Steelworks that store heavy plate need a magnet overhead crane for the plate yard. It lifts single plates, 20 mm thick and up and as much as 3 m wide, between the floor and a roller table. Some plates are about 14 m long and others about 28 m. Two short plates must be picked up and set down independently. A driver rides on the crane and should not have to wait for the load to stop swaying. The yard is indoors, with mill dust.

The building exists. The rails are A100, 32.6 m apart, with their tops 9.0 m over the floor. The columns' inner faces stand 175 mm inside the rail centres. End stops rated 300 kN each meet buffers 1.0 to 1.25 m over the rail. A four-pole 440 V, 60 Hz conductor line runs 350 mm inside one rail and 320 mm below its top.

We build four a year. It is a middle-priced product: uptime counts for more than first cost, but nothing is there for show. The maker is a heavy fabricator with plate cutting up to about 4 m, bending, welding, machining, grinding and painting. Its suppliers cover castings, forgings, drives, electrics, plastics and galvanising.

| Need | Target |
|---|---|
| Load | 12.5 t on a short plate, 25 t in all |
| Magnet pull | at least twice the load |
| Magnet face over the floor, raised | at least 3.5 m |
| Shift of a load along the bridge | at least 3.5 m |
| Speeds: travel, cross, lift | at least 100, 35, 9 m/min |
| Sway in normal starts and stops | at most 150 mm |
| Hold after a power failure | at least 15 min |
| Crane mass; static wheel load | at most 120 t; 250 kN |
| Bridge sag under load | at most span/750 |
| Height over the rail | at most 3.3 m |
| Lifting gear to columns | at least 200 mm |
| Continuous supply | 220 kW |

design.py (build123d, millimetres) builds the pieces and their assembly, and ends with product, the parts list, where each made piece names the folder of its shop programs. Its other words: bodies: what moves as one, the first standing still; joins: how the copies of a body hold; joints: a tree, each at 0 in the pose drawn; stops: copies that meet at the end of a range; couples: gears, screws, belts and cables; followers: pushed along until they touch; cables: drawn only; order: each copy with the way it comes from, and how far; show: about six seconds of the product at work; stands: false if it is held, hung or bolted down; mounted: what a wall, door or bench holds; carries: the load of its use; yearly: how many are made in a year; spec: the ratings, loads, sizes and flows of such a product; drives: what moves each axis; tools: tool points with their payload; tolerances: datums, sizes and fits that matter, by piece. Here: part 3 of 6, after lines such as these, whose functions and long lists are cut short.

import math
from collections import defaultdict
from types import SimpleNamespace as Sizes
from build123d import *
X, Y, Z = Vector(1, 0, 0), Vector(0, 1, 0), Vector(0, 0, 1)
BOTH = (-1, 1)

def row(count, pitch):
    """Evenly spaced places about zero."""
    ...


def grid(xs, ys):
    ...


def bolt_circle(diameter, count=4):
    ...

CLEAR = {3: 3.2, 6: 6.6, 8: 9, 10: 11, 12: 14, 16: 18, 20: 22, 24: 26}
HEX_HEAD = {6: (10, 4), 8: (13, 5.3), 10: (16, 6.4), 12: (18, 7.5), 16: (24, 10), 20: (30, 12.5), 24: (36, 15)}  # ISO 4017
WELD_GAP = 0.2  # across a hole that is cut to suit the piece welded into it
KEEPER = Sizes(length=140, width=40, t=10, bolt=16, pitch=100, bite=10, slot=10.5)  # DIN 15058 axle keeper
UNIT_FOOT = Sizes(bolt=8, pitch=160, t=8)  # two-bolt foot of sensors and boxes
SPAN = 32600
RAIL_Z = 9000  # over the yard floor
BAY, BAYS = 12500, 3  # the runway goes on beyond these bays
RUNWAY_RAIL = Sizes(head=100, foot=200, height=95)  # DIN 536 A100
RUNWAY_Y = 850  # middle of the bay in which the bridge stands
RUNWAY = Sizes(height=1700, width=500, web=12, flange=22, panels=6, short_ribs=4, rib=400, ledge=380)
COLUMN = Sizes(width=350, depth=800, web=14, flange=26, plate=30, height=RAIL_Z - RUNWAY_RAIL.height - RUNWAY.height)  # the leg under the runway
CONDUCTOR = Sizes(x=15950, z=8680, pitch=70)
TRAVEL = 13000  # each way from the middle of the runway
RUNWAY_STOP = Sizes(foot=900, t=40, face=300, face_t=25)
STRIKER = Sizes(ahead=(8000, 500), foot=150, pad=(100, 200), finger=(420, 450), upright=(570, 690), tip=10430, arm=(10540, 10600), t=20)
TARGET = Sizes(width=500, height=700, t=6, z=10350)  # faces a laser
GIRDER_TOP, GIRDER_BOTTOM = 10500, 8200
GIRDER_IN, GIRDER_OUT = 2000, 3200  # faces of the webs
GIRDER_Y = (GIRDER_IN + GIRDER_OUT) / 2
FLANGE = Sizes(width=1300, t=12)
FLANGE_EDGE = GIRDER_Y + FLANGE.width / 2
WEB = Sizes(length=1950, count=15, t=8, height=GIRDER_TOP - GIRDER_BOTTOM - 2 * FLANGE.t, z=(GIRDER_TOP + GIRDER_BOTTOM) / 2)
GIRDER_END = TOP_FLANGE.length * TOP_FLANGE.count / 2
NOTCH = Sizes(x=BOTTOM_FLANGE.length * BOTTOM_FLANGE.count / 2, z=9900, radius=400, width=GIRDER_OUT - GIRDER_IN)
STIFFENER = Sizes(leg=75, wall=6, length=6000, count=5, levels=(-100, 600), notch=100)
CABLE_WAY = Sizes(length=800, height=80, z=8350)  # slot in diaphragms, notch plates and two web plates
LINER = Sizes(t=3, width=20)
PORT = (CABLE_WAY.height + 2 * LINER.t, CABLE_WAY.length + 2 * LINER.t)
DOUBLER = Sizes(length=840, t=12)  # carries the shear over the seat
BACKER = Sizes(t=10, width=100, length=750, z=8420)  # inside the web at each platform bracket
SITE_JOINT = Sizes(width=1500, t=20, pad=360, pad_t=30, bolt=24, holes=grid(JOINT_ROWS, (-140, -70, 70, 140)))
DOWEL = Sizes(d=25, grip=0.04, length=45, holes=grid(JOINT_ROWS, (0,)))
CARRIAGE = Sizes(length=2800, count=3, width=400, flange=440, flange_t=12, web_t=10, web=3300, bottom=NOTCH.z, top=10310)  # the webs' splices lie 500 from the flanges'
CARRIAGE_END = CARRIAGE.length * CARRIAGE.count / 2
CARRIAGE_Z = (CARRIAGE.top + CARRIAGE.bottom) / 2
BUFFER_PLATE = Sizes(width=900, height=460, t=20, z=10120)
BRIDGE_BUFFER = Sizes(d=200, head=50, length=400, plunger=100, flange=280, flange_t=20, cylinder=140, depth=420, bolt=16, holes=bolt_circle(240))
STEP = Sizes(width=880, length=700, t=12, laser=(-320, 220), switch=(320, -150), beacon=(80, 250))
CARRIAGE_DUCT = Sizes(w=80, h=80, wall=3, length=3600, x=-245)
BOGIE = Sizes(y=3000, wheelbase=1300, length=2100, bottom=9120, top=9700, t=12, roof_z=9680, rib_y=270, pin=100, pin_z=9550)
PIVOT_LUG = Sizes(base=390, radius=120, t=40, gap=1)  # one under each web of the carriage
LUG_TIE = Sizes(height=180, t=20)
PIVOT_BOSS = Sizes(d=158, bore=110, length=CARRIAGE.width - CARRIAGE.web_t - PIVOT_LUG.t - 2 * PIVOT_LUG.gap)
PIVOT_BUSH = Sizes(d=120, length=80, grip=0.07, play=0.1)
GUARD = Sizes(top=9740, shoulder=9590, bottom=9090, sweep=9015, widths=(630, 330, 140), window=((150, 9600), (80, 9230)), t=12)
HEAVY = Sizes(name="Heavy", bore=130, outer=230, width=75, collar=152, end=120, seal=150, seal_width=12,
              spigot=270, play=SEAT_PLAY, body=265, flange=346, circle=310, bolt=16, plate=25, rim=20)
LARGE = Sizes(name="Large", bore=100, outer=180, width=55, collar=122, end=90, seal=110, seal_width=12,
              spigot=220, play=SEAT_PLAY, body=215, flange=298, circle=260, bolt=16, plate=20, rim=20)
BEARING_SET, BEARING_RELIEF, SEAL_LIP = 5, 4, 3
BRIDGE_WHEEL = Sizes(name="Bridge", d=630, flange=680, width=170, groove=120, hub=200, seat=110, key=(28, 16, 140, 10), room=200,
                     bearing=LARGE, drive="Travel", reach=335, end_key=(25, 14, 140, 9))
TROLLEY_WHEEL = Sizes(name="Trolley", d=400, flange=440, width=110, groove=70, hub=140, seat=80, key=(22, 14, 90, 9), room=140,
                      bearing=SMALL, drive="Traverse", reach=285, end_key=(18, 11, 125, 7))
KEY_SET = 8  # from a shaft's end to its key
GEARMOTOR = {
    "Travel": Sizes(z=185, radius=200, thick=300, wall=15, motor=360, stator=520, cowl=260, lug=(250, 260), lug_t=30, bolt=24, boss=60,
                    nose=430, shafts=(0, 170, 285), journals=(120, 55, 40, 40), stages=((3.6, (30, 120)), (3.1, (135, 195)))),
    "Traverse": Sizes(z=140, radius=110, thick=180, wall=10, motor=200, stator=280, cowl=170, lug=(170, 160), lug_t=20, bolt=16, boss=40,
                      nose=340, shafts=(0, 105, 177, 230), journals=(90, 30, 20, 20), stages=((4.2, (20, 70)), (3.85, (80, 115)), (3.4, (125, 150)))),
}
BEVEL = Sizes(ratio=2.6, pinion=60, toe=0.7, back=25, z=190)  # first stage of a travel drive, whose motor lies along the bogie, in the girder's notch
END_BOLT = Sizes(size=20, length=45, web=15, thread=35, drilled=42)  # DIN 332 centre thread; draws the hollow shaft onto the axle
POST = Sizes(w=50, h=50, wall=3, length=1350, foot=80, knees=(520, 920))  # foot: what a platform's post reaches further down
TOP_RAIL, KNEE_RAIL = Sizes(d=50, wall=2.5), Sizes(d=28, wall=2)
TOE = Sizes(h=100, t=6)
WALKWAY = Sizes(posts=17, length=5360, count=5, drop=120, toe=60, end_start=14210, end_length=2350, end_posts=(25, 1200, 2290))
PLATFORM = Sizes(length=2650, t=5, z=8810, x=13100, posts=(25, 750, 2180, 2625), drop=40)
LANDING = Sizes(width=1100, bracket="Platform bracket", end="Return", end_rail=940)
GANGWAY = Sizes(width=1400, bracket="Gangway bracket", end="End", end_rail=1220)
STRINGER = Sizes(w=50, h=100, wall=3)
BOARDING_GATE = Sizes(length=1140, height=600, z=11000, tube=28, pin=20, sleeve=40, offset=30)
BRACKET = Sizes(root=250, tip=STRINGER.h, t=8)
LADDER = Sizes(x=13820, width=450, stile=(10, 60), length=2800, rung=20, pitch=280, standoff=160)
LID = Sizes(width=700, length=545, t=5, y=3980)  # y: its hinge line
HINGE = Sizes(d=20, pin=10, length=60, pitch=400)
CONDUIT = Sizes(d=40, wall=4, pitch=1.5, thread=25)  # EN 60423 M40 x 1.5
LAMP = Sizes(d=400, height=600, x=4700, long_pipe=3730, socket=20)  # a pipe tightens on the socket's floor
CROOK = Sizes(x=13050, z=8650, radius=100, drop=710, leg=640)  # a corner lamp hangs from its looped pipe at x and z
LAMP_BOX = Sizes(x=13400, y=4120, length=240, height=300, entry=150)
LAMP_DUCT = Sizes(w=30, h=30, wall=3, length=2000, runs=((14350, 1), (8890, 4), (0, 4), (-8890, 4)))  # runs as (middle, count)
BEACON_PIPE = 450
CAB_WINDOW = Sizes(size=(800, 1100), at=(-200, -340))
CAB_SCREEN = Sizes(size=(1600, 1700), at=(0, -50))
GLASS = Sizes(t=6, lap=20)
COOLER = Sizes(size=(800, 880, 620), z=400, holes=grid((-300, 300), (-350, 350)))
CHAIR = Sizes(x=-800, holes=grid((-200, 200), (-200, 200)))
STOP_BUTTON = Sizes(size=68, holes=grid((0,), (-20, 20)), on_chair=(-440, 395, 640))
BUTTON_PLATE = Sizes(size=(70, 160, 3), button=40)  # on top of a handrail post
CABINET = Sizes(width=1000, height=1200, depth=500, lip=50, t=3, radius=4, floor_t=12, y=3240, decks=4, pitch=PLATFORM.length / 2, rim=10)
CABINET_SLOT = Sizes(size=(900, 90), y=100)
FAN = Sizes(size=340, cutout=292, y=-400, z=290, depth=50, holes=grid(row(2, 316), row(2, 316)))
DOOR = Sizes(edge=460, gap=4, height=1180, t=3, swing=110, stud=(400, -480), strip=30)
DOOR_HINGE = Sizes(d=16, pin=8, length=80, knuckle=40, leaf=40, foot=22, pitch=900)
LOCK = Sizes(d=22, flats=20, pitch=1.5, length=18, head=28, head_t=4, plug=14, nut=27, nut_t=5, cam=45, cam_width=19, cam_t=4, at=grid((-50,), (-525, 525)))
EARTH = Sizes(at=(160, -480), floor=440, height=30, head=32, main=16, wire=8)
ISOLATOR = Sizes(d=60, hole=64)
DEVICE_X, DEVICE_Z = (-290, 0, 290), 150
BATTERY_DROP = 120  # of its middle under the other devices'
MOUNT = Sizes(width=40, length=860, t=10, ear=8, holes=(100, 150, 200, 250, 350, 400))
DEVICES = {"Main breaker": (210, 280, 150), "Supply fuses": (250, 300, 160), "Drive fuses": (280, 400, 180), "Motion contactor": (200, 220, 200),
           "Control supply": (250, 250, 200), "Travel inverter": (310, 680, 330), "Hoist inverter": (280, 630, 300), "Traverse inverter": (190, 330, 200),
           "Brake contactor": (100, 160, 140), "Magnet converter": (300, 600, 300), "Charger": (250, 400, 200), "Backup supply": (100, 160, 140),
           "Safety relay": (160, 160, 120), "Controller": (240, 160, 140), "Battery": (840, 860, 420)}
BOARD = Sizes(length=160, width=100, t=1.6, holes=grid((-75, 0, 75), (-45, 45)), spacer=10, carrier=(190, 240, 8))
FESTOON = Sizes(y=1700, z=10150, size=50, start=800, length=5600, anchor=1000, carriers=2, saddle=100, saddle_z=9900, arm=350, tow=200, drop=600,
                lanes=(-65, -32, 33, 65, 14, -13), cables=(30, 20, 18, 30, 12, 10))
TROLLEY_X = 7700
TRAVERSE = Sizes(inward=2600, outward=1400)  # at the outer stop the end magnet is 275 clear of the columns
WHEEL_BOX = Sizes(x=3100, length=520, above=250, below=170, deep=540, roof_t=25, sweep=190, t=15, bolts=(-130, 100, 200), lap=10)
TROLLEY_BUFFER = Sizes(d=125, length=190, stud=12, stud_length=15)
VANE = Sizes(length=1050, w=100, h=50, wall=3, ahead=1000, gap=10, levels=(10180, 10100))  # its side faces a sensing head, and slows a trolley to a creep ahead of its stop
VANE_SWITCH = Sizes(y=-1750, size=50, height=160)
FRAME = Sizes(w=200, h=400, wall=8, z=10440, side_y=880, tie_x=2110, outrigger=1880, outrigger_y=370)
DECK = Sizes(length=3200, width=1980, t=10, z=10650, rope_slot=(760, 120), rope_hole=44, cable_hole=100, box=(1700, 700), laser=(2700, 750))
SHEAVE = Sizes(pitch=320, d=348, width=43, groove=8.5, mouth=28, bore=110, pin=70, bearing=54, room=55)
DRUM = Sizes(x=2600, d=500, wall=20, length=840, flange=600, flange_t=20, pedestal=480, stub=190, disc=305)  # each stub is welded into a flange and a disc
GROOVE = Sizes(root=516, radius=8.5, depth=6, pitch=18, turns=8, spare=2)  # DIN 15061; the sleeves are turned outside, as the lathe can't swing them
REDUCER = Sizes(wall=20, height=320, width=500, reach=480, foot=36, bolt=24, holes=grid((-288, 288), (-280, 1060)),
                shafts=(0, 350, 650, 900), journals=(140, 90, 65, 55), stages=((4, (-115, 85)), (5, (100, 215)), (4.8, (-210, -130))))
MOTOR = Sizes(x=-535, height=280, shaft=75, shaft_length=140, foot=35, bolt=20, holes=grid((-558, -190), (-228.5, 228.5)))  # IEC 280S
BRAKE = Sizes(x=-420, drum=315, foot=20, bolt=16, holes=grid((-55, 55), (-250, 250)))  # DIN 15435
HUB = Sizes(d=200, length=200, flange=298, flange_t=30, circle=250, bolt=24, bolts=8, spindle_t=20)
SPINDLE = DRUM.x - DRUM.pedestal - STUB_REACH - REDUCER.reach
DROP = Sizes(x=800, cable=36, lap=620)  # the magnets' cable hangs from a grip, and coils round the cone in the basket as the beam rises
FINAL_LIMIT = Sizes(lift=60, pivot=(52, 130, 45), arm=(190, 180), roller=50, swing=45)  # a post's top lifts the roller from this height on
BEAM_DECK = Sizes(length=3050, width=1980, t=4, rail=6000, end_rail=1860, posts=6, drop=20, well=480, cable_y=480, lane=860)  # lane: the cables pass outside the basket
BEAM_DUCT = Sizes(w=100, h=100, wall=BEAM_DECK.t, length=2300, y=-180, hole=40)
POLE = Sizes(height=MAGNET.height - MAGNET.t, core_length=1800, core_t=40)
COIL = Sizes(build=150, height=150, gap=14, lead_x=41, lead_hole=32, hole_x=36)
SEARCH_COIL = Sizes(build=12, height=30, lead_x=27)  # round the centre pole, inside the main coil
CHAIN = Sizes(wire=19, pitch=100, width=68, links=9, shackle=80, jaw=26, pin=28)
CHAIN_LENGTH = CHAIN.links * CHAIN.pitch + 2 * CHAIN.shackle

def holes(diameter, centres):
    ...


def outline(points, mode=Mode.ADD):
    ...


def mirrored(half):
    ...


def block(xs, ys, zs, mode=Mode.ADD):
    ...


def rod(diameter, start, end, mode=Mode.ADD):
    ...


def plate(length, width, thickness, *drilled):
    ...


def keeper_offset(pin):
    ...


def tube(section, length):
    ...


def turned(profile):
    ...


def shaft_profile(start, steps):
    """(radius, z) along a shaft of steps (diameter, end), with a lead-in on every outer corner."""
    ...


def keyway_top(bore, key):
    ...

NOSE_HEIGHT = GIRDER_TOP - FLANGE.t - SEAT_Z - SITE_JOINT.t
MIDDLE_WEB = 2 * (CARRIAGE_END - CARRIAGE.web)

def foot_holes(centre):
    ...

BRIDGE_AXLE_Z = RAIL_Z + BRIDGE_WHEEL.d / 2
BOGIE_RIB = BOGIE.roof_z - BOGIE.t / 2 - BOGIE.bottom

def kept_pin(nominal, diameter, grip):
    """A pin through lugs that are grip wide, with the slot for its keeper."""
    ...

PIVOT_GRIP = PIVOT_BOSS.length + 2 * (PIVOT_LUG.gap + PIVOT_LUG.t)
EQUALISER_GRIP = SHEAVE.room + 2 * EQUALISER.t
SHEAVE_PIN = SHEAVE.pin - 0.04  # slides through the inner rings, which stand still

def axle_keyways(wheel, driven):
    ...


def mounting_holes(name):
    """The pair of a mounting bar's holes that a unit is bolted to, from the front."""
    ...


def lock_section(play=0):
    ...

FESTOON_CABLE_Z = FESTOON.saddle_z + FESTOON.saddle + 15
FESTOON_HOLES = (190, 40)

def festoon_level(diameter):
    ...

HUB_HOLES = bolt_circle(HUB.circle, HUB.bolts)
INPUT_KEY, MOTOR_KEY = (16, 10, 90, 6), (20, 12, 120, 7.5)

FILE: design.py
def make_hoist_brake():
    """Base, two arms with shoes, tie rod, spring tube, thruster and the guard round drum and coupling, about the drum's middle."""
    base = -REDUCER.height
    with BuildPart() as part:
        rod(BRAKE.drum + 24, (-110, 0, 0), (140, 0, 0))
        block((-30, 30), (-20, 20), (base, 0))
        rod(BRAKE.drum + 20, (-110, 0, 0), (140, 0, 0), Mode.SUBTRACT)
        block((-80, 80), (-290, 470), (base, base + BRAKE.foot))
        for side in BOTH:
            block((-30, 30), (side * 175, side * 220), (base, 270))
            block((-55, 55), (side * 120, side * 180), (-90, 90))
        rod(BRAKE.drum + 1, (-80, 0, 0), (80, 0, 0), Mode.SUBTRACT)
        rod(24, (0, -240, 230), (0, 220, 230))
        block((-20, 20), (175, 420), (260, 295))
        rod(56, (0, 265, base), (0, 265, 260))
        rod(150, (0, 385, base), (0, 385, 130))
        rod(30, (0, 385, 130), (0, 385, 260))
        for x, y in BRAKE.holes:
            rod(CLEAR[BRAKE.bolt], (x, y, base), (x, y, base + BRAKE.foot), Mode.SUBTRACT)
    return part.part


def make_hoist_motor():
    """From the shaft's shoulder back along -x: end shield, finned frame on feet, terminal box and fan cowl."""
    with BuildPart() as part:
        with BuildSketch(Plane.YZ.offset(-90)):
            Circle(200)
            with PolarLocations(225, 28):
                Rectangle(70, 8)
        extrude(amount=-620)
        rod(200, (-5, 0, 0), (-40, 0, 0))
        rod(470, (-40, 0, 0), (-90, 0, 0))
        rod(540, (-710, 0, 0), (-930, 0, 0))
        chamfer(part.edges().group_by(Axis.X)[0], 50)
        for x, y in MOTOR.holes:
            block((x - 40, x + 40), (y * 0.88, y * 1.3), (-300, 300), Mode.SUBTRACT)
        for side in BOTH:
            block((-610, -140), (side * 120, side * 270), (-MOTOR.height, MOTOR.foot - MOTOR.height))
            block((-610, -140), (side * 120, side * 160), (-MOTOR.height, -100))
        block((-490, -260), (190, 380), (-60, 160))
        for x, y in MOTOR.holes:
            rod(24, (x, y, -MOTOR.height), (x, y, 0), Mode.SUBTRACT)
        rod(MOTOR.shaft + 10.2, (0, 0, 0), (-900, 0, 0), Mode.SUBTRACT)
        rod(282, (-160, 0, 0), (-620, 0, 0), Mode.SUBTRACT)
    return part.part


def make_hoist_rotor():
    with BuildPart() as part:
        add(turned(shaft_profile(-MOTOR.shaft_length, [(MOTOR.shaft, 0), (MOTOR.shaft + 10, 161), (280, 619), (MOTOR.shaft + 10, 899.9)])))
        block((0, keyway_top(MOTOR.shaft, MOTOR_KEY) - 0.4), row(2, MOTOR_KEY[0]), (KEY_SET - MOTOR.shaft_length, -KEY_SET))
    return part.part


def make_hoist_encoder():
    return turned(shaft_profile(930, [(150, 945), (110, 1030)]))


def make_gear_spindle():
    t = HUB.spindle_t
    with BuildPart() as part:
        add(turned(shaft_profile(0, [(HUB.flange, t), (180, 180), (HEAVY.end, SPINDLE - 180), (180, SPINDLE - t), (HUB.flange, SPINDLE)])))
        with Locations(*HUB_HOLES):
            Hole(CLEAR[HUB.bolt] / 2)
    return part.part


def grooved_sleeve(left):
    # Its two halves are welded onto the barrel; they are drawn as one
    g, outside = GROOVE, GROOVE.root + 2 * GROOVE.depth
    with BuildPart() as turn:
        with BuildLine():
            Helix(g.pitch, g.pitch, g.root / 2 + g.radius, lefthand=left)
        with BuildSketch(Plane.XZ):
            with Locations((g.root / 2 + g.radius, 0)):
                Circle(g.radius)
        sweep(is_frenet=True)
    with BuildPart() as part:
        add(tube(Sizes(d=outside, wall=(outside - DRUM.d - WELD_GAP) / 2), (g.turns + g.spare) * g.pitch))
        for k in range(-1, g.turns + g.spare + 1):
            with Locations((0, 0, k * g.pitch)):
                add(turn.part, mode=Mode.SUBTRACT)
    return part.part


def make_right_grooved_sleeve():
    return grooved_sleeve(False)


def make_left_grooved_sleeve():
    return grooved_sleeve(True)


def make_load_pin():
    return kept_pin(SHEAVE.pin, SHEAVE_PIN, EQUALISER_GRIP)


def make_cable_grip():
    """A long sleeve in a gland, which is drawn as squeezed onto the cable"""
    with BuildPart() as part:
        unit_foot(120)
        add(turned(shaft_profile(-80, [(60, 0), (80, 110), (95, 150)])))
        Hole(DROP.cable / 2)
    return part.part


# Bought: chains and coils

def chain_wire(corners):
    """Chain wire along corners (x, z), of which the first two lie one above the other; drawn with facets"""
    with BuildPart() as part:
        with BuildLine(Plane.XZ):
            Polyline(*corners)
        with BuildSketch(Plane.XY.offset(corners[0][1])):
            with Locations((corners[0][0], 0)):
                RegularPolygon(CHAIN.wire / 2 - 0.05, 6)
        sweep(transition=Transition.RIGHT)
    return part.part.solid()


def make_chain_sling():
    """Long links between two shackles; the upper pin lies along x at the origin."""
    c = CHAIN
    r = (c.width - c.wire) / 2

    def bow(depth):
        return [(r * math.cos(a), r - depth - r * math.sin(a)) for a in (k * math.pi / 4 for k in range(5))]

    lower = bow((c.pitch + c.wire) / 2 + 1)
    link = chain_wire([(r, 0), *lower, *((-x, -z) for x, z in lower), (r, 0)])
    hoop = chain_wire([(r, 0), *bow(c.shackle + c.wire / 2 + 1), (-r, 0)])
    with BuildPart() as shackle:
        add(hoop)
        for side in BOTH:
            with BuildSketch(Plane.YZ.offset(side * c.jaw / 2)):
                RegularPolygon(c.pin, 8, rotation=22.5)
            extrude(amount=side * (c.wire + 4))
        rod(c.pin, (-c.width / 2 - 10, 0, 0), (c.width / 2 + 10, 0, 0))
    links = [Location((0, 0, -c.shackle - (k + 0.5) * c.pitch), (0, 0, 90 * (1 - k % 2))) * link for k in range(c.links)]
    return Part([shackle.part.solid(), *links, Location((0, 0, -CHAIN_LENGTH), (180, 0, 0)) * shackle.part.solid()])


def make_magnet_coil():
    length, width = POLE.core_length + 2 * COIL.gap, POLE.core_t + 2 * COIL.gap
    with BuildPart() as part:
        with BuildSketch():
            RectangleRounded(length + 2 * COIL.build, width + 2 * COIL.build, COIL.build)
            RectangleRounded(length, width, COIL.gap, mode=Mode.SUBTRACT)
        extrude(amount=COIL.height / 2, both=True)
    return part.part


def make_flux_sensor():
    length, width, build = POLE.core_length + WELD_GAP, POLE.core_t + WELD_GAP, SEARCH_COIL.build
    with BuildPart() as part:
        with BuildSketch():
            RectangleRounded(length + 2 * build, width + 2 * build, build)
            Rectangle(length, width, mode=Mode.SUBTRACT)
        extrude(amount=SEARCH_COIL.height / 2, both=True)
    return part.part


# Bought: electrics

def unit_foot(width):
    block(row(2, UNIT_FOOT.pitch + 30), row(2, width), (0, UNIT_FOOT.t))
    for x, y in foot_holes((0, 0)):
        rod(CLEAR[UNIT_FOOT.bolt], (x, y, 0), (x, y, UNIT_FOOT.t), Mode.SUBTRACT)


def lidded_box(length, height):
    with BuildPart() as part:
        unit_foot(length)
        block((-60, 60), row(2, length), (0, height - 15))
        block((-63, 63), row(2, length + 6), (height - 15, height))
    return part.part


TERMINAL_BOX, JUNCTION_BOX = (220, 100), (500, 300)


def make_terminal_box():
    return lidded_box(*TERMINAL_BOX)


def make_junction_box():
    return lidded_box(*JUNCTION_BOX)


def make_magnet_fuse_box():
    return lidded_box(*JUNCTION_BOX)


def make_lamp_box():
    return lidded_box(LAMP_BOX.length, LAMP_BOX.height)


def make_distance_laser():
    with BuildPart() as part:
        unit_foot(100)
        block((-30, 30), (-30, 30), (0, 120))
        block((-60, 60), (-100, 90), (120, 260))
        rod(90, (0, 90, 190), (0, 120, 190))
    return part.part


def make_limit_switch():
    with BuildPart() as part:
        unit_foot(80)
        block((-45, 45), (-40, 40), (0, 110))
        rod(24.2, (0, 0, 70), (0, 0, 110), Mode.SUBTRACT)
    return part.part


def make_limit_lever():
    with BuildPart() as part:
        rod(24, (0, 0, 70.1), (0, 0, 150))
        for side in BOTH:
            rod(8, (-150, -150 * side, 135 + 5 * side), (150, 150 * side, 135 + 5 * side))
    return part.part


VANE_SWITCH_Z = FRAME.z - FRAME.h / 2 - FLANGE.t


def make_vane_switch():
    """A stem with one sensing head for each end of the traverse; the heads look along y."""
    s, reach = VANE_SWITCH, GIRDER_IN + VANE_SWITCH.y - VANE.w - VANE.gap
    with BuildPart() as part:
        unit_foot(80)
        block(row(2, s.size), row(2, s.size), (0, s.height))
        for level in VANE.levels:
            rod(40, (0, 0, VANE_SWITCH_Z - level), (0, reach, VANE_SWITCH_Z - level))
    return part.part


def make_final_limit_switch():
    x, y, z = FINAL_LIMIT.pivot
    with BuildPart() as part:
        unit_foot(80)
        block((-40, 40), (-40, y + 30), (0, z + 30))
        rod(12.2, (0, y, z), (x, y, z), Mode.SUBTRACT)
    return part.part


def make_final_limit_lever():
    """Shaft, hub, arm and roller, about the shaft along x."""
    reach, drop = FINAL_LIMIT.arm
    with BuildPart() as part:
        rod(12, (0.1 - FINAL_LIMIT.pivot[0], 0, 0), (0, 0, 0))
        rod(30, (-10, 0, 0), (10, 0, 0))
        rod(10, (0, 0, 0), (0, -drop, -reach))
        rod(FINAL_LIMIT.roller, (-10, -drop, -reach), (10, -drop, -reach))
    return part.part


def make_current_collector():
    reach = CONDUCTOR.x - NOTCH.x - FLANGE.t
    with BuildPart() as part:
        unit_foot(100)
        block((-25, 25), (-25, 25), (0, 250))
        block((-40, 40), (-140, 140), (250, 300))
        for y in row(4, CONDUCTOR.pitch):
            block((-12, 12), (y - 8, y + 8), (300, reach - 30))
            block((-80, 80), (y - 8, y + 8), (reach - 30, reach))
    return part.part


def make_festoon_track():
    size = FESTOON.size
    with BuildPart() as part:
        with BuildSketch():
            outline(mirrored([(size / 2, 0), (size / 2, -size), (6, -size), (6, 4 - size), (size / 2 - 4, 4 - size), (size / 2 - 4, -4)]))
        extrude(amount=FESTOON.length / 2, both=True)
    return part.part


def make_festoon_carrier():
    """Two rollers in the track and a saddle under it; the track's top lies on z = 0."""
    axle, saddle = -FESTOON.size / 2 - 0.2, FESTOON.saddle_z - FESTOON.z
    with BuildPart() as part:
        rod(2 * FESTOON.saddle, (0, -90, saddle), (0, 90, saddle))
        split(bisect_by=Plane.XY.offset(saddle))
        block((-70, 70), (-5.7, 5.7), (saddle, axle))
        for x in row(2, 90):
            rod(FESTOON.size - 8.4, (x, -19, axle), (x, 19, axle))
    return part.part


def make_work_lamp():
    """Socket, driver and bell shade, hanging from z = 0."""
    r, h, pipe = LAMP.d / 2, LAMP.height, CONDUIT.d / 2
    return turned([(r, -h), (r - 8, -h), (r - 12, 15 - h), (0, 15 - h), (0, -LAMP.socket), (pipe, -LAMP.socket), (pipe, 0),
                   (32, 0), (32, -40), (65, -50), (65, -220), (50, -230), (50, -280), (125, -380), (175, -490)])


def make_beacon():
    pipe = CONDUIT.d / 2
    return turned([(pipe, 0), (35, 0), (75, 40), (75, 110), (65, 110), (60, 230), (35, 260), (0, 260), (0, LAMP.socket), (pipe, LAMP.socket)])


TAPPED = 16  # depth of the threads in the backs of bought units


def tapped_back(size, centres):
    for x, y in centres:
        rod(size, (x, y, 0), (x, y, TAPPED), Mode.SUBTRACT)


def device(name):
    """A switchgear unit with its back and ears on z = 0, a keypad in front and the terminal cover below."""
    width, height, depth = DEVICES[name]
    with BuildPart() as part:
        block(row(2, width), row(2, height), (0, depth - 10))
        block(row(2, width / 2), (0, height / 3), (0, depth))
        block(row(2, width - 20), (-height / 2, -height / 4), (0, depth - 4))
        for x, y in mounting_holes(name):
            block(row(2, MOUNT.width), (0, y + math.copysign(15, y)), (0, MOUNT.ear))
            rod(CLEAR[8], (x, y, 0), (x, y, MOUNT.ear), Mode.SUBTRACT)
    return part.part


def make_main_breaker():
    cover = CABINET.depth - CABINET.t - MOUNT.t
    with BuildPart() as part:
        add(device("Main breaker"))
        rod(20, (0, 0, 100), (0, 0, cover))
        rod(ISOLATOR.d, (0, 0, cover - 10), (0, 0, cover + 15))
        block((-8, 8), (-28, 28), (cover, cover + 45))
    return part.part


def make_supply_fuses():
    return device("Supply fuses")


def make_drive_fuses():
    return device("Drive fuses")


def make_safety_relay():
    return device("Safety relay")


def make_backup_supply():
    return device("Backup supply")


def make_motion_contactor():
    return device("Motion contactor")


def make_control_supply():
    return device("Control supply")


def make_travel_inverter():
    return device("Travel inverter")


def make_hoist_inverter():
    return device("Hoist inverter")


def make_traverse_inverter():
    return device("Traverse inverter")


def make_brake_contactor():
    return device("Brake contactor")


def make_magnet_converter():
    return device("Magnet converter")


def make_charger():
    return device("Charger")


def make_controller():
    return device("Controller")


def make_battery():
    """Three tiers of blocks in a rack that stands on the cabinet's floor."""
    width, height, depth = DEVICES["Battery"]
    with BuildPart() as part:
        block(row(2, width), [y - BATTERY_DROP for y in row(2, height)], (0, depth - 20))
        with Locations(*[(x, y - BATTERY_DROP, depth - 20) for x, y in grid(row(6, 135), row(3, 280))]):
            Box(125, 240, 40)
        for x in row(2, width - 40):
            block((x - 20, x + 20), (-CABINET.height / 2 - DEVICE_Z, 0), (160, depth - 20))
        for x, y in mounting_holes("Battery"):
            rod(CLEAR[8], (x, y, 0), (x, y, MOUNT.ear), Mode.SUBTRACT)
            rod(26, (x, y, MOUNT.ear), (x, y, depth), Mode.SUBTRACT)
    return part.part


def make_cabinet_fan():
    """Louvred filter frame outside the wall, with the fan's ring and hub behind it."""
    bore = FAN.cutout - 20
    with BuildPart() as part:
        block(row(2, FAN.size), row(2, FAN.size), (0, 30))
        rod(bore + 10, (0, 0, 0), (0, 0, -FAN.depth))
        rod(bore, (0, 0, 30), (0, 0, -FAN.depth), Mode.SUBTRACT)
        for y in row(17, 15):
            block(row(2, FAN.cutout), (y - 2, y + 2), (15, 30))
        rod(90, (0, 0, 15), (0, 0, -FAN.depth))
        with BuildSketch(Plane.XY.offset(-FAN.depth / 2)):
            with PolarLocations(80, 5):
                Rectangle(90, 50)
        extrude(amount=3)
        tapped_back(6, FAN.holes)
    return part.part


def make_earth_stud():
    r, top = EARTH.head / 2, EARTH.height
    return turned([(0, 0), (r, 0), (r, 10), (9, 10), (9, top - 10), (r, top - 10), (r, top), (0, top)])


def make_grommet():
    r, half = BEAM_DUCT.hole / 2, BEAM_DECK.t / 2
    side = [(r - 7, half + 3), (r + 3, half + 3), (r + 3, half), (r, half)]
    return turned(side + [(q, -z) for q, z in side[::-1]])


def make_port_liner():
    with BuildPart() as part:
        with BuildSketch():
            RectangleRounded(*PORT, 35)
            RectangleRounded(CABLE_WAY.height, CABLE_WAY.length, 35 - LINER.t, mode=Mode.SUBTRACT)
        extrude(amount=LINER.width / 2, both=True)
    return part.part


def make_cable_entry():
    with BuildPart() as part:
        with BuildSketch():
            RectangleRounded(*CABINET_SLOT.size, 35)
        extrude(amount=CABINET.floor_t / 2, both=True)
    return part.part


def make_festoon_clamp():
    with BuildPart() as part:
        with BuildSketch():
            RectangleRounded(*FESTOON_HOLES, 15)
            for lane, d in zip(FESTOON.lanes, FESTOON.cables):
                holes(d, [(lane, festoon_level(d) - FESTOON_CABLE_Z)])  # 2 smaller when free; drawn as squeezed onto the cables
        extrude(amount=10, both=True)
    return part.part


def make_hinge_pin_half():
    r = HINGE.d / 2
    with BuildPart() as part:
        rod(HINGE.d - 1, (0, 0, 0), (HINGE.length, 0, 0))
        rod(HINGE.pin, (0, 0, 0), (10 - HINGE.length, 0, 0))
        block((0, HINGE.length), (0, 30), (-r, -r / 2))
    return part.part


def make_hinge_socket_half():
    face = LID.t - HINGE.d / 2
    with BuildPart() as part:
        rod(HINGE.d - 1, (-0.2, 0, 0), (-HINGE.length, 0, 0))
        block((-0.2, -HINGE.length), (0, -50), (face, face + 5))
        rod(HINGE.pin + 0.2, (0, 0, 0), (5 - HINGE.length, 0, 0), Mode.SUBTRACT)
    return part.part


def make_door_hinge_base():
    """Two knuckles with the pin, about x, and the stop for the open door between them."""
    h, r, lean = DOOR_HINGE, DOOR_HINGE.d / 2, math.radians(180 - DOOR.swing)
    with BuildPart() as part:
        with BuildSketch(Plane.YZ):
            outline([(0, 0), (0, -r), (h.foot, -r), (h.foot, 0), (h.foot * math.cos(lean), h.foot * math.sin(lean))])
            Circle(r - 0.5)
        extrude(amount=h.length / 2, both=True)
        rod(h.d, (-h.knuckle / 2 - 0.1, 0, 0), (h.knuckle / 2 + 0.1, 0, 0), Mode.SUBTRACT)
        rod(h.pin, (-h.length / 2, 0, 0), (h.length / 2, 0, 0))
    return part.part


def make_door_hinge_leaf():
    h = DOOR_HINGE
    with BuildPart() as part:
        rod(h.d - 1, (-h.knuckle / 2, 0, 0), (h.knuckle / 2, 0, 0))
        block(row(2, h.knuckle), (0, -h.leaf), (DOOR.t - h.d / 2, 0))
        rod(h.pin + 0.2, (-h.knuckle, 0, 0), (h.knuckle, 0, 0), Mode.SUBTRACT)
    return part.part


def make_lock_barrel():
    """The door's face lies on z = 0."""
    section = lock_section()
    with BuildPart() as part:
        extrude(section, amount=-LOCK.length)
        rod(LOCK.head, (0, 0, 0), (0, 0, LOCK.head_t))
        chamfer(part.edges().group_by(Axis.Z)[-1], 2)
        Hole(LOCK.plug / 2 + 0.05)
    return part.part


def make_lock_cam():
    """Plug with a square for the key, and the cam along y."""
    back = -LOCK.length - 0.1
    with BuildPart() as part:
        rod(LOCK.plug, (0, 0, back), (0, 0, -4))
        block((-4, 4), (-4, 4), (-4, LOCK.head_t))
        with BuildSketch(Plane.XY.offset(back)):
            with Locations((0, (LOCK.cam - LOCK.cam_width / 2) / 2)):
                RectangleRounded(LOCK.cam_width, LOCK.cam + LOCK.cam_width / 2, 5)
        extrude(amount=-LOCK.cam_t)
    return part.part


def make_lock_nut():
    with BuildPart() as part:
        with BuildSketch(Plane.XY.offset(-DOOR.t)):
            RegularPolygon(LOCK.nut / 2, 6, major_radius=False)
            Circle(LOCK.d / 2, mode=Mode.SUBTRACT)
        extrude(amount=-LOCK.nut_t)
    return part.part


def make_gate_bracket():
    """Back plate, two ears and the pin, about z."""
    g = BOARDING_GATE
    with BuildPart() as part:
        block((-g.offset, 6 - g.offset), (-25, 60), (-10, g.height + 10))
        for z in (-10, g.height):
            block((-g.offset, 25), (-25, 25), (z, z + 10))
        rod(g.pin, (0, 0, 0), (0, 0, g.height))
    return part.part

def make_gate_loop():
    """The closing spring lies in its sleeve."""
    g = BOARDING_GATE
    low, high = 30, g.height - 30
    with BuildPart() as part:
        with BuildLine(Plane.XZ):
            FilletPolyline((0, low), (g.length, low), (g.length, high), (0, high), radius=3 * g.tube)
        with BuildSketch(Plane.YZ):
            with Locations((0, low)):
                Circle(g.tube / 2)
                Circle(g.tube / 2 - 2, mode=Mode.SUBTRACT)
        sweep()
        rod(g.sleeve, (0, 0, 0.2), (0, 0, g.height - 0.2))
        Hole(g.pin / 2 + 0.1)
    return part.part


def tube_plug(section):
    grip = section.d / 2 - section.wall + 0.3
    return turned([(0, 3), (section.d / 2, 3), (section.d / 2, 0), (grip, 0), (grip, -12), (0, -12)])


def make_duct_bush():
    with BuildPart() as part:
        for side, depth in ((LAMP_DUCT.w, 3), (LAMP_DUCT.w - 2 * LAMP_DUCT.wall + 0.6, -12)):
            with BuildSketch():
                RectangleRounded(side, side, LAMP_DUCT.wall)
                Circle(5, mode=Mode.SUBTRACT)
            extrude(amount=depth)
    return part.part


def make_top_rail_plug():
    return tube_plug(TOP_RAIL)


def make_knee_rail_plug():
    return tube_plug(KNEE_RAIL)


def make_conduit_plug():
    """A lamp's 8 mm lead passes through it."""
    with BuildPart() as part:
        add(tube_plug(CONDUIT))
        Hole(4)
    return part.part


def make_board_spacer():
    return tube(Sizes(d=6, wall=1.4), BOARD.spacer)


def make_board_screw():
    with BuildPart() as part:
        add(turned([(0, -16), (1.5, -16), (1.5, 0), (2.75, 0), (2.75, 3), (0, 3)]))
        with BuildSketch(Plane.XY.offset(3)):
            RegularPolygon(1.25, 6, major_radius=False)
        extrude(amount=-1.6, mode=Mode.SUBTRACT)
    return part.part


def make_stop_button():
    with BuildPart() as part:
        with BuildSketch():
            RectangleRounded(STOP_BUTTON.size, STOP_BUTTON.size, 5)
        extrude(amount=53)
        rod(29.5, (0, 0, 53), (0, 0, 73))
        rod(40, (0, 0, 73), (0, 0, 92))
        chamfer(part.edges().group_by(Axis.Z)[-1], 5)
        tapped_back(6, STOP_BUTTON.holes)
    return part.part


def make_control_chair():
    """Seat between two joystick consoles, with a shelf for the stop button ahead of the right one; the driver looks toward -x."""
    x, y, z = STOP_BUTTON.on_chair
    with BuildPart() as part:
        block((-250, 250), (-250, 250), (0, 30))
        rod(200, (0, 0, 30), (0, 0, 380))
        block((-250, 250), (-500, 500), (380, 470))
        block((170, 270), (-240, 240), (470, 1150))
        for side in BOTH:
            block((-400, 200), (side * 290, side * 500), (400, 680))
            rod(30, (-300, side * 395, 680), (-300, side * 395, 830))
        rod(30, (-200, y, 680), (-200, y, 692))  # reset button
        block((x - 40, x + 40), (y - 40, y + 40), (z - BUTTON_PLATE.size[2], z))
        for u, v in STOP_BUTTON.holes:
            rod(CLEAR[6], (x + u, y + v, z - 10), (x + u, y + v, z), Mode.SUBTRACT)
        tapped_back(8, CHAIR.holes)
    return part.part


def make_cab_cooler():
    width, height, depth = COOLER.size
    with BuildPart() as part:
        block(row(2, width), row(2, height), (0, depth))
        rod(560, (0, 0, depth - 20), (0, 0, depth), Mode.SUBTRACT)
        with Locations(*[(x, y, depth / 2) for x, y in grid(row(2, width), row(8, 80))]):
            Box(20, 40, depth - 200, mode=Mode.SUBTRACT)
        tapped_back(8, COOLER.holes)
    return part.part


def make_window_pane():
    return plate(*(size + 2 * GLASS.lap for size in CAB_WINDOW.size), GLASS.t)


def make_front_pane():
    return plate(*(size + 2 * GLASS.lap for size in CAB_SCREEN.size), GLASS.t)


# Bought: dowels and bolts

def make_joint_dowel():
    return turned(shaft_profile(-DOWEL.length, [(DOWEL.d + DOWEL.grip, 0)]))


def hex_bolt(size, length):
    flats, head = HEX_HEAD[size]
    with BuildPart() as part:
        with BuildSketch():
            RegularPolygon(flats / 2, 6, major_radius=False)
        extrude(amount=head)
        rod(size, (0, 0, 0), (0, 0, -length))
        chamfer(part.edges().group_by(Axis.Z)[0], 0.6)
    return part.part


def make_bolt_m6x16():
    return hex_bolt(6, 16)


def make_bolt_m8x12():
    return hex_bolt(8, 12)


def make_bolt_m8x16():
    return hex_bolt(8, 16)


def make_bolt_m12x30():
    return hex_bolt(12, 30)


def make_bolt_m12x55():
    return hex_bolt(12, 55)


def make_bolt_m16x30():
    return hex_bolt(16, 30)


def make_bolt_m16x40():
    return hex_bolt(16, 40)


def make_bolt_m20x45():
    return hex_bolt(20, 45)


def make_bolt_m20x65():
    return hex_bolt(20, 65)


def make_bolt_m20x80():
    return hex_bolt(20, 80)


def make_bolt_m24x45():
    return hex_bolt(24, 45)


def make_bolt_m24x50():
    return hex_bolt(24, 50)


def make_bolt_m24x60():
    return hex_bolt(24, 60)


# Layout: each copy is placed, joined and given its step of assembly at once

PLACES, BODIES = defaultdict(list), defaultdict(list)
JOINS, JOINTS, COUPLES, FOLLOWERS, STOPS, DRIVES, TOOLS, CABLES = ([] for _ in range(8))
HAND = {-1: "left", 1: "right"}


def listed(vector):
    return [round(v, 4) + 0.0 for v in vector]


class Frame:
    """The axes in which a unit is laid out; they may be mirrored."""

    def __init__(self, origin=Vector(), x=X, y=Y, z=Z):
        self.origin, self.x, self.y, self.z = origin, x, y, z

    def way(self, vector):
        x, y, z = vector
        return self.x * x + self.y * y + self.z * z

    def point(self, *at):
        return self.origin + self.way(at)

    def sub(self, at=(0, 0, 0), x=X, y=Y, z=Z):
        return Frame(self.point(*at), self.way(x), self.way(y), self.way(z))

    def flat(self, at, x=X, y=Y, length=0):
        """Places a plate, or a length of section by its middle."""
        x, y = self.way(x), self.way(y)
        return Plane(self.point(*at) - x.cross(y) * length / 2, x_dir=x, z_dir=x.cross(y)).location

    def along(self, at, z=Z, x=None):
        """Places a bar, shaft or unit by its z axis."""
        x = (X if abs(z.X) < 0.5 else Z) if x is None else x
        return Plane(self.point(*at), x_dir=self.way(x), z_dir=self.way(z)).location


class Group:
    """What is put together in one place."""

    def __init__(self, name, body):
        self.name, self.body, self.steps = name, body, []

    def copy(self, piece, place, body=None, **joins):
        PLACES[piece].append(place)
        name = f"{piece}-{len(PLACES[piece])}"
        BODIES[body or self.body].append(name)
        JOINS.extend([name, other, kind] for kind, others in joins.items() for other in others)
        return name

    def step(self, names, way, travel, *then):
        """then: further moves on the way out."""
        self.steps.append({"put": names, **({"path": [listed(move) for move in (way * travel, *then)]} if then else {"from": listed(way), "travel": travel})})
        return names

    def put(self, piece, place, way, travel, body=None, **joins):
        return self.step([self.copy(piece, place, body, **joins)], way, travel)[0]

    def put_all(self, piece, places, way, travel, body=None, **joins):
        return self.step([self.copy(piece, place, body, **joins) for place in places], way, travel)

    def put_row(self, piece, places, way, travel, hosts=None):
        """Lengths that are butt-welded to one another; hosts: what else each is welded to."""
        names = []
        for k, place in enumerate(places):
            names.append(self.put(piece, place, way, travel, weld=names[-1:] + (hosts[k] if hosts else [])))
        return names

    def put_web(self, plates, frame, flanges, flange_length, ribs):
        """Butt-welds plates (piece, length) along x of the frame, onto a row of flanges and the ribs {x: copy}."""
        names, start = [], -sum(length for _, length in plates) / 2
        for piece, length in plates:
            middle, start = start + length / 2, start + length
            hosts = within(flanges, flange_length, middle, length / 2) + [rib for x, rib in ribs.items() if abs(x - middle) < length / 2]
            names.append(self.put(piece, frame.flat((middle, 0, 0)), frame.z, 100, weld=names[-1:] + hosts))
        return names

    def bolts(self, size, length, frame, centres, z, body=None, lowered=False):
        """Bolts whose heads bear at z of the frame and whose shanks point to its -z; lowered: they come down into a recess first."""
        names = self.put_all(f"Bolt M{size}x{length}", [frame.along((x, y, z)) for x, y in centres], frame.z, length + 5, body)
        if lowered:
            self.steps.pop()
            for name, (x, y) in zip(names, centres):
                out = frame.way((x, y, 0))
                self.steps.append({"put": [name], "path": [listed(move) for move in (frame.z * 250, out - Z * out.Z, Z * 1000) if move.length]})
        return names

    def fit(self, group, way, travel, *then):
        name = f"{group.name} with {group.steps[-1]['put'][0]}".replace("@", "")
        self.steps.append({"group": name, "steps": group.steps})
        self.step(["@" + name], way, travel, *then)


WORLD = Frame()


def within(names, pitch, x, reach=0):
    """Those of a row of lengths that lie within reach of x."""
    return [name for name, middle in zip(names, row(len(names), pitch)) if abs(middle - x) <= pitch / 2 + max(reach - 200, 0)]


def joint(name, kind, on, moves, at, axis, **more):
    JOINTS.append({"name": name, "type": kind, "on": on, "moves": moves, "at": listed(at), "axis": listed(axis), **more})


def footed(group, piece, frame, way=Z, travel=50):
    name = group.put(piece, frame.along((0, 0, 0)), way, travel)
    group.bolts(UNIT_FOOT.bolt, 16, frame, foot_holes((0, 0)), UNIT_FOOT.t)
    return name


def keep_pin(group, piece, frame, diameter, grip):
    """A pin along z of the frame, with its keeper toward +x."""
    pin = group.put(piece, frame.along((0, 0, 0)), frame.z, grip + 10)
    group.put("Keeper plate", frame.flat((keeper_offset(diameter), 0, (grip + KEEPER.t) / 2), Y, X), frame.y, KEEPER.length + 150)
    group.bolts(KEEPER.bolt, 30, frame, grid((keeper_offset(diameter),), row(2, KEEPER.pitch)), grip / 2 + KEEPER.t)
    return pin


def cartridge(group, frame, size, shaft, body, through):
    """Bearing and housing on a shaft, from the cheek's inner face outward along z."""
    place = frame.along((0, 0, BEARING_SET))
    inner, outer = group.copy(f"{size.name} inner ring", place, body, press=[shaft]), group.copy(f"{size.name} outer ring", place)
    group.step([inner, outer], frame.z, 320)
    if through:
        sealed = Group("housing", group.body)
        shell = sealed.put(f"{size.name} open housing", frame.along((0, 0, 0)), frame.z, 100)
        sealed.put(f"{size.name} seal", frame.along((0, 0, BEARING_SET + size.width + BEARING_RELIEF)), -frame.z, 80, press=[shell])
        group.fit(sealed, frame.z, 320)
    else:
        group.step([group.copy(f"{size.name} closed housing", frame.along((0, 0, 0)))], frame.z, *((200, Z * 1200) if size is HEAVY else (100,)))
    group.bolts(size.bolt, 2 * size.rim, frame, bolt_circle(size.circle), size.plate + size.rim, lowered=through or size is not LARGE)


def put_keys(group, frame, shaft, keyways):
    for diameter, key, middle in keyways:
        group.put(f"Key {key[0]}", frame.along((diameter / 2 - key[3], 0, middle), X, Z), frame.x, 40, press=[shaft])


def case_frame(axle, wheel):
    """Its x runs along the gear case, which lies level."""
    return axle.sub(x=Y, y=X) if wheel is BRIDGE_WHEEL else axle


def weld_torque_boss(group, frame, wheel, cheek):
    at = (*GEARMOTOR[wheel.drive].lug, wheel.room / 2 + wheel.bearing.plate)
    group.put(f"{wheel.drive} torque boss", case_frame(frame, wheel).along(at), frame.z, 300, weld=[cheek])


def gear_train(group, train, bodies, shafts, frame):
    """Each shaft follows the one before it; they lie along z of the frame and stand in a row along its x."""
    for k, (ratio, _) in enumerate(train.stages, 1):
        joint(bodies[k], "hinge", group.body, bodies[k], frame.point(train.shafts[k], 0, 0), frame.z)
        COUPLES.append({"follows": bodies[k], "drive": bodies[k - 1], "ratio": -ratio, "between": [shafts[k], shafts[k - 1]], "unit": True})


def wheel_set(group, frame, wheel, rail, axis, driven):
    """A wheel on its axle between two cheeks; z points to the drive's side, and the wheel comes in along x."""
    body = f"{wheel.name.lower()} wheel {len(PLACES[f'{wheel.name} wheel']) + 1}"
    keyed = Group("wheel set", body)
    axle = keyed.put(f"{wheel.name} {'drive' if driven else 'idle'} axle", frame.along((0, 0, 0)), Z, 200)
    put_keys(keyed, frame, axle, axle_keyways(wheel, False))
    tyre = keyed.put(f"{wheel.name} wheel", frame.along((0, 0, 0)), frame.z, wheel.reach + wheel.width, press=[axle])
    group.fit(keyed, -frame.x, 800)
    for side in BOTH:
        cartridge(group, frame.sub((0, 0, side * wheel.room / 2), z=Z * side), wheel.bearing, axle, body, driven and side > 0)
    joint(body, "hinge", group.body, body, frame.origin, frame.z)
    COUPLES.append({"follows": body, "drive": axis, "between": [tyre, rail], "friction": True})
    if not driven:
        return []
    gear = GEARMOTOR[wheel.drive]
    diameter, key, middle = axle_keyways(wheel, True)[1]
    for side in BOTH:
        group.put(f"Key {key[0]}", frame.along((side * (diameter / 2 - key[3]), 0, middle), X * side, Z), frame.x * side, 40, body, press=[axle])
    case, angled = case_frame(frame, wheel).sub((0, 0, gear.z)), wheel is BRIDGE_WHEEL
    flange = case.sub((gear.nose, 0, BEVEL.z), Y, Z, X) if angled else case.sub((gear.shafts[-1], 0, gear.thick))
    places = [frame.along((0, 0, gear.z)), *(case.along((x, 0, 0)) for x in gear.shafts[1:3]), flange.along((0, 0, 0))]
    bodies = {"hollow shaft": body, **{name: f"{body} {name}" for name in ("slow shaft", "fast shaft", "rotor")}}
    shafts = [group.copy(f"{wheel.drive} {name}", place, turning) for (name, turning), place in zip(bodies.items(), places)]
    motor = [group.copy(f"{wheel.drive} {name}", places[-1]) for name in ("motor", "brake", "encoder")]
    group.step([group.copy(f"{wheel.drive} gear case", case.along((0, 0, 0))), *motor, *shafts], frame.z, wheel.reach - gear.z + 10, *[Z * 200, frame.x * 150, Z * 1200] * (wheel is TROLLEY_WHEEL))
    gear_train(group, gear, list(bodies.values()), shafts, case.sub((0, 0, gear.thick - gear.wall)))
    if angled:
        joint(bodies["rotor"], "hinge", group.body, bodies["rotor"], flange.origin, flange.z)
        COUPLES.append({"follows": bodies["rotor"], "drive": bodies["fast shaft"], "ratio": -BEVEL.ratio, "between": [shafts[3], shafts[2]], "unit": True})
    group.bolts(END_BOLT.size, END_BOLT.length, frame, [(0, 0)], wheel.reach + END_BOLT.web, body, lowered=wheel is TROLLEY_WHEEL)
    group.bolts(gear.bolt, 2 * gear.lug_t, case, [gear.lug], gear.lug_t)
    return [motor[0], shafts[-1]]


def railing(group, frame, kind, posts, hosts, length, count=1, toe=None, ends=BOTH, knees=POST.knees, post="Platform post", lowered=False):
    """Posts stand along x of the frame, outside y = 0, each welded to its hosts; toe: (z of the toe board, the hosts of each length). The rails are plugged at ends.
    lowered: the posts come from above."""
    middles = row(count, length)

    def run(piece, y, z, welded):
        return group.put_row(f"{kind} {piece}", [frame.along((middle - length / 2, y, z), X, Y) for middle in middles], -frame.y, 60, welded)

    if toe:
        boards = run("toe board", -TOE.t / 2, *toe)
        hosts = [host + within(boards, length, x) for x, host in zip(posts, hosts)]
    foot = POST.foot * (post == "Platform post")
    names = group.step([group.copy(post, frame.along((x, POST.h / 2, -foot)), weld=host) for x, host in zip(posts, hosts)], *((Z, 2000) if lowered else (frame.y, 40)))
    under = [[name for name, x in zip(names, posts) if abs(x - middle) < length / 2] for middle in middles]
    for piece, d, z in [*(("knee rail", KNEE_RAIL.d, z) for z in knees), ("top rail", TOP_RAIL.d, POST.length - TOP_RAIL.d / 2)]:
        rails = run(piece, -d / 2, z, under)
        for end in ends:
            group.put(f"{piece.capitalize()} plug", frame.along((end * count * length / 2, -d / 2, z), X * end, Y), frame.x * end, 15, press=[rails[0 if end < 0 else -1]])
    return names, rails


def stop_button(group, frame):
    """The frame lies on the sheet that carries it."""
    group.put("Stop button", frame.along((0, 0, 0)), frame.z, 100)
    group.bolts(6, 16, frame.sub(z=-Z), STOP_BUTTON.holes, BUTTON_PLATE.size[2])


BUTTON_REACH = (BUTTON_PLATE.size[1] - POST.w) / 2 + BUTTON_PLATE.button


def post_button(group, top, post):
    """A stop button beside the top of a post, toward y of the frame."""
    t = BUTTON_PLATE.size[2]
    group.put("Button plate", top.flat((0, BUTTON_REACH - BUTTON_PLATE.button, t / 2)), Z, 50, weld=[post])
    stop_button(group, top.sub((0, BUTTON_REACH, t)))


def runway(site, side):
    frame = WORLD.sub((side * SPAN / 2, RUNWAY_Y, 0), X * side)
    columns = site.put_all("Runway column", [frame.along((0, y, 0)) for y in row(BAYS + 1, BAY)], Z, 100)
    spans = row(BAYS, BAY)
    girders = site.put_row("Runway girder", [frame.along((0, y, COLUMN.height + RUNWAY.height / 2)) for y in spans], Z, 2000, [columns[k:k + 2] for k in range(BAYS)])
    rails = site.put_row("Runway rail", [frame.along((0, y, RAIL_Z)) for y in spans], Z, 200, [[g] for g in girders])
    reach = CARRIAGE_END + BUFFER_PLATE.t + BRIDGE_BUFFER.length + TRAVEL
    stops = {end: site.put("Runway stop", frame.along((0, end * reach, RAIL_Z), Z, Y * end), Z, 200, weld=[rails[0 if end < 0 else -1]]) for end in BOTH}
    site.put("Laser target", frame.flat((-RUNWAY_STOP.t - TARGET.width / 2, -reach - RUNWAY_STOP.face_t - TARGET.t / 2, TARGET.z), X, Z), -Y, 100, weld=[stops[-1]])
    for end, ahead in grid(BOTH, STRIKER.ahead):
        y = end * (TRAVEL - ahead) - STEP_Y - STEP.switch[1]
        foot = site.put("Striker foot", frame.flat((STRIKER.foot + STRIKER.pad[0] / 2, y, RAIL_Z - RUNWAY_RAIL.height + STRIKER.t / 2)), Z, 100, weld=within(girders, BAY, y))
        site.put("Limit striker", frame.flat((0, y, RAIL_Z), X, Z), frame.x, 300, weld=[foot])
    if side > 0:
        for y, girder in zip(spans, girders):
            site.put("Conductor line", WORLD.along((CONDUCTOR.x, RUNWAY_Y + y, CONDUCTOR.z)), -X, 400, weld=[girder])
    return rails[BAYS // 2], stops


def bogie(frame, rail):
    """The frame stands on the rail's line at axle height, x and y outward."""
    group, cheek_x = Group("bogie", "bridge"), (BRIDGE_WHEEL.room + LARGE.plate) / 2
    roof = group.put("Bogie roof", frame.flat((0, 0, BOGIE.roof_z - BRIDGE_AXLE_Z), Y, X), Z, 100)
    ribs = group.put_all("Bogie rib", [frame.flat((0, y, BOGIE.bottom + BOGIE_RIB / 2 - BRIDGE_AXLE_Z), X, Z) for y in row(2, 2 * BOGIE.rib_y)], -Z, 100, weld=[roof])
    cheeks = [group.put("Bogie side", frame.flat((side * cheek_x, 0, 0), Y, Z), frame.x * side, 100, weld=[roof, *ribs]) for side in BOTH]
    for end in BOTH:
        group.put("Wheel guard", frame.flat((0, end * (BOGIE.length + GUARD.t) / 2, RAIL_Z - BRIDGE_AXLE_Z), X, Z), frame.y * end, 100, weld=cheeks)
    idle, driven = (frame.sub((0, y, 0), Z, -Y, -X) for y in row(2, BOGIE.wheelbase))
    weld_torque_boss(group, driven, BRIDGE_WHEEL, cheeks[0])
    pivot = frame.sub((0, 0, BOGIE.pin_z - BRIDGE_AXLE_Z))
    boss = group.put("Pivot boss", pivot.along((0, 0, 0), X), frame.x, PIVOT_BOSS.length, weld=cheeks)
    for side in BOTH:
        group.put("Pivot bush", pivot.along((side * PIVOT_BOSS.length / 2, 0, 0), X * -side), frame.x * side, PIVOT_BUSH.length + 10, press=[boss])
    wheel_set(group, idle, BRIDGE_WHEEL, rail, "travel", False)
    return group, wheel_set(group, driven, BRIDGE_WHEEL, rail, "travel", True)


STEP_Y, STEP_Z = CARRIAGE_END - STEP.length / 2, CARRIAGE.top + STEP.t


def end_carriage(side, rail, stops):
    group, frame, c = Group("end carriage", "bridge"), WORLD.sub((side * SPAN / 2, 0, 0), X * side), CARRIAGE
    spans = row(c.count, c.length)
    bottom = group.put_row("Carriage flange", [frame.flat((0, y, c.bottom + c.flange_t / 2), Y, X) for y in spans], Z, 100)
    ribs = {y: group.copy("Carriage diaphragm", frame.flat((0, y, CARRIAGE_Z), X, Z), weld=within(bottom, c.length, y)) for y in (*row(2, 2 * BOGIE.y), *row(2, 2 * GIRDER_IN))}
    group.step(list(ribs.values()), Z, 100)
    plates = [("Carriage web", c.web), ("Carriage middle web", MIDDLE_WEB), ("Carriage web", c.web)]
    webs = [group.put_web(plates, frame.sub((face * (c.width - c.web_t) / 2, 0, CARRIAGE_Z), Y, Z, X * face), bottom, c.length, ribs) for face in BOTH]
    top = group.put_row("Carriage flange", [frame.flat((0, y, c.top - c.flange_t / 2), Y, X) for y in spans], Z, 100, [[web[0] for web in webs], webs[0] + webs[1], [web[-1] for web in webs]])
    group.put("Carriage duct", frame.along((CARRIAGE_DUCT.x, -CARRIAGE_DUCT.length / 2, c.bottom - CARRIAGE_DUCT.h / 2), Y), -Z, 100, weld=bottom)
    ends, pads = {end: frame.sub(y=Y * end) for end in BOTH}, {}
    for end, corner in ends.items():
        k = 0 if end < 0 else -1
        pads[end] = [group.put("Joint pad", corner.flat((0, GIRDER_Y, c.top + SITE_JOINT.pad_t / 2), Y, X), Z, 100, weld=[top[k]]),
                     group.put("Joint pad", corner.flat((-(c.width + SITE_JOINT.pad_t) / 2, GIRDER_Y, CARRIAGE_Z), Y, Z), -frame.x, 100, weld=[webs[0][k]])]
        fork = Group("fork", "bridge")
        tie = fork.put("Lug tie", corner.flat((0, BOGIE.y, c.bottom - LUG_TIE.height / 2), X, Z), -Z, 200, weld=[bottom[k]])
        fork.put_all("Pivot lug", [corner.flat((x, BOGIE.y, BOGIE.pin_z), Y, -Z) for x in row(2, PIVOT_GRIP - PIVOT_LUG.t)], -Z, 200, weld=[bottom[k], tie])
        group.fit(fork, -Z, 200)
        face = group.put("Buffer plate", corner.flat((0, CARRIAGE_END + BUFFER_PLATE.t / 2, BUFFER_PLATE.z), X, Z), corner.y, 100, weld=[top[k], bottom[k], webs[0][k], webs[1][k]])
        if end < 0:
            step = group.put("Carriage step", corner.flat((0, STEP_Y, STEP_Z - STEP.t / 2)), Z, 100, weld=[top[k], face])
    tread = ends[-1].sub((0, STEP_Y, STEP_Z))
    group.put("Beacon pipe", tread.along((*STEP.beacon, BEACON_PIPE), -Z), Z, 100, weld=[step])
    group.put("Beacon", tread.along((*STEP.beacon, BEACON_PIPE - LAMP.socket)), Z, 50)
    footed(group, "Distance laser", tread.sub((*STEP.laser, 0), X * -side))
    switch, lever = tread.sub((*STEP.switch, 0)), f"{HAND[side]} limit lever"
    group.step([group.copy("Limit switch", switch.along((0, 0, 0))), group.copy("Limit lever", switch.along((0, 0, 0)), lever)], Z, 50)
    group.bolts(UNIT_FOOT.bolt, 16, switch, foot_holes((0, 0)), UNIT_FOOT.t)
    joint(lever, "hinge", "bridge", lever, switch.point(0, 0, 90), Z)
    group.put("Laser target", frame.flat((0, DECK.laser[1], c.top + TARGET.height / 2), Y, Z), Z, 100, weld=[top[1]])
    motors = []
    for end, corner in ends.items():
        nose = corner.sub((0, CARRIAGE_END + BUFFER_PLATE.t, BUFFER_PLATE.z), X, Z, Y)
        bumper = group.put("Bridge buffer", nose.along((0, 0, 0)), nose.z, BRIDGE_BUFFER.depth + 20)
        group.bolts(BRIDGE_BUFFER.bolt, 40, nose, BRIDGE_BUFFER.holes, BRIDGE_BUFFER.flange_t)
        STOPS.append({"joint": "travel", "at": RUNWAY_Y + end * TRAVEL, "between": [bumper, stops[end]]})
        truck, motor = bogie(corner.sub((0, BOGIE.y, BRIDGE_AXLE_Z)), rail)
        group.fit(truck, -Z, 800)
        keep_pin(group, "Bogie pin", corner.sub((0, BOGIE.y, BOGIE.pin_z), -Z, Y, X), BOGIE.pin, PIVOT_GRIP)
        motors.append(motor)
    return group, motors, pads


def girder_web(frame, y, inward, port, brackets=()):
    """One web, butt-welded flat and stiffened; port: (x, up) of its plate with a cable port."""
    group, middle = Group("web", "bridge"), y + inward * WEB.t / 2
    plates = []
    for x in row(WEB.count, WEB.length):
        ported = port and x == port[0]
        plates.append(group.put("Ported web plate" if ported else "Web plate", frame.flat((x, middle, WEB.z), port[1] if ported else Z, X), frame.y, 100, weld=plates[-1:]))
    first, last = (group.put("End web plate", frame.flat((side * WEB.count * WEB.length / 2, middle, WEB.z), Z, X * side), frame.y, 100, weld=[plates[0 if side < 0 else -1]]) for side in BOTH)
    plates = [first, *plates, last]
    spans = row(STIFFENER.count, STIFFENER.length)
    angles = [group.put_row("Web stiffener", [frame.flat((x, y + inward * (WEB.t + STIFFENER.leg), WEB.z + level), Y * -inward, -Z, STIFFENER.length) for x in spans],
                            frame.y * inward, 100, [within(plates, WEB.length, x, STIFFENER.length / 2) for x in spans]) for level in STIFFENER.levels]
    for side, host in zip(BOTH, (first, last)):
        at = (side * (GIRDER_END - 3 * WEB.t - DOUBLER.length / 2), y + inward * (WEB.t + DOUBLER.t / 2), GIRDER_TOP - FLANGE.t - NOSE_HEIGHT / 2)
        group.put("Nose doubler", frame.flat(at, X, Z), frame.y * inward, 100, weld=[host])
    for x in brackets:
        group.put("Bracket backer", frame.along((x, y + inward * (WEB.t + BACKER.width / 2), BACKER.z)), frame.y * inward, 100, weld=within(plates, WEB.length, x))
    return group, plates, angles


BUFFER_REACH = WHEEL_BOX.x + WHEEL_BOX.length / 2 + WHEEL_BOX.t + TROLLEY_BUFFER.length
TOW_X = TROLLEY_X - WHEEL_BOX.x
STIFFENER_FACE = GIRDER_IN + WEB.t + STIFFENER.leg
WALKWAY_Z = GIRDER_TOP - WALKWAY.drop
PLATFORM_TOP = PLATFORM.z - PLATFORM.drop + POST.length
STRINGER_Z = PLATFORM.z - PLATFORM.t - STRINGER.h / 2
LADDER_Y = GIRDER_OUT + LADDER.standoff
BRACKETS = (BRACKET.t / 2, PLATFORM.posts[2])
CABINET_DECKS = [PLATFORM.x - (CABINET.decks - k) * PLATFORM.length for k in range(CABINET.decks)]
CABINET_X = [start + PLATFORM.length / 2 + x for start in CABINET_DECKS for x in row(2, CABINET.pitch)]
PORT_X = 4 * WEB.length
LEDGE_Z = GIRDER_BOTTOM + FLANGE.t + LAMP_DUCT.h / 2
BRIDGE_EARTH = Vector(CABINET_DECKS[0] + BRACKET.t, CABINET.y + CABINET_SLOT.y, STRINGER_Z - STRINGER.h)
LAMPS = [(LAMP.x, FLANGE_EDGE + CONDUIT.d / 2, WALKWAY_Z + POST.length - LAMP.long_pipe),
         (CROOK.x, GIRDER_OUT + LANDING.width + POST.h + CONDUIT.d / 2, CROOK.z)]
GANGWAY_BUTTON = WORLD.sub((CABINET_DECKS[2] + BRACKETS[1], GIRDER_OUT + GANGWAY.width + POST.h / 2, PLATFORM_TOP), -Y, X)


def traverse_ends(side):
    """How far a trolley runs toward -x and toward +x."""
    return sorted((-side * TRAVERSE.inward, side * TRAVERSE.outward))
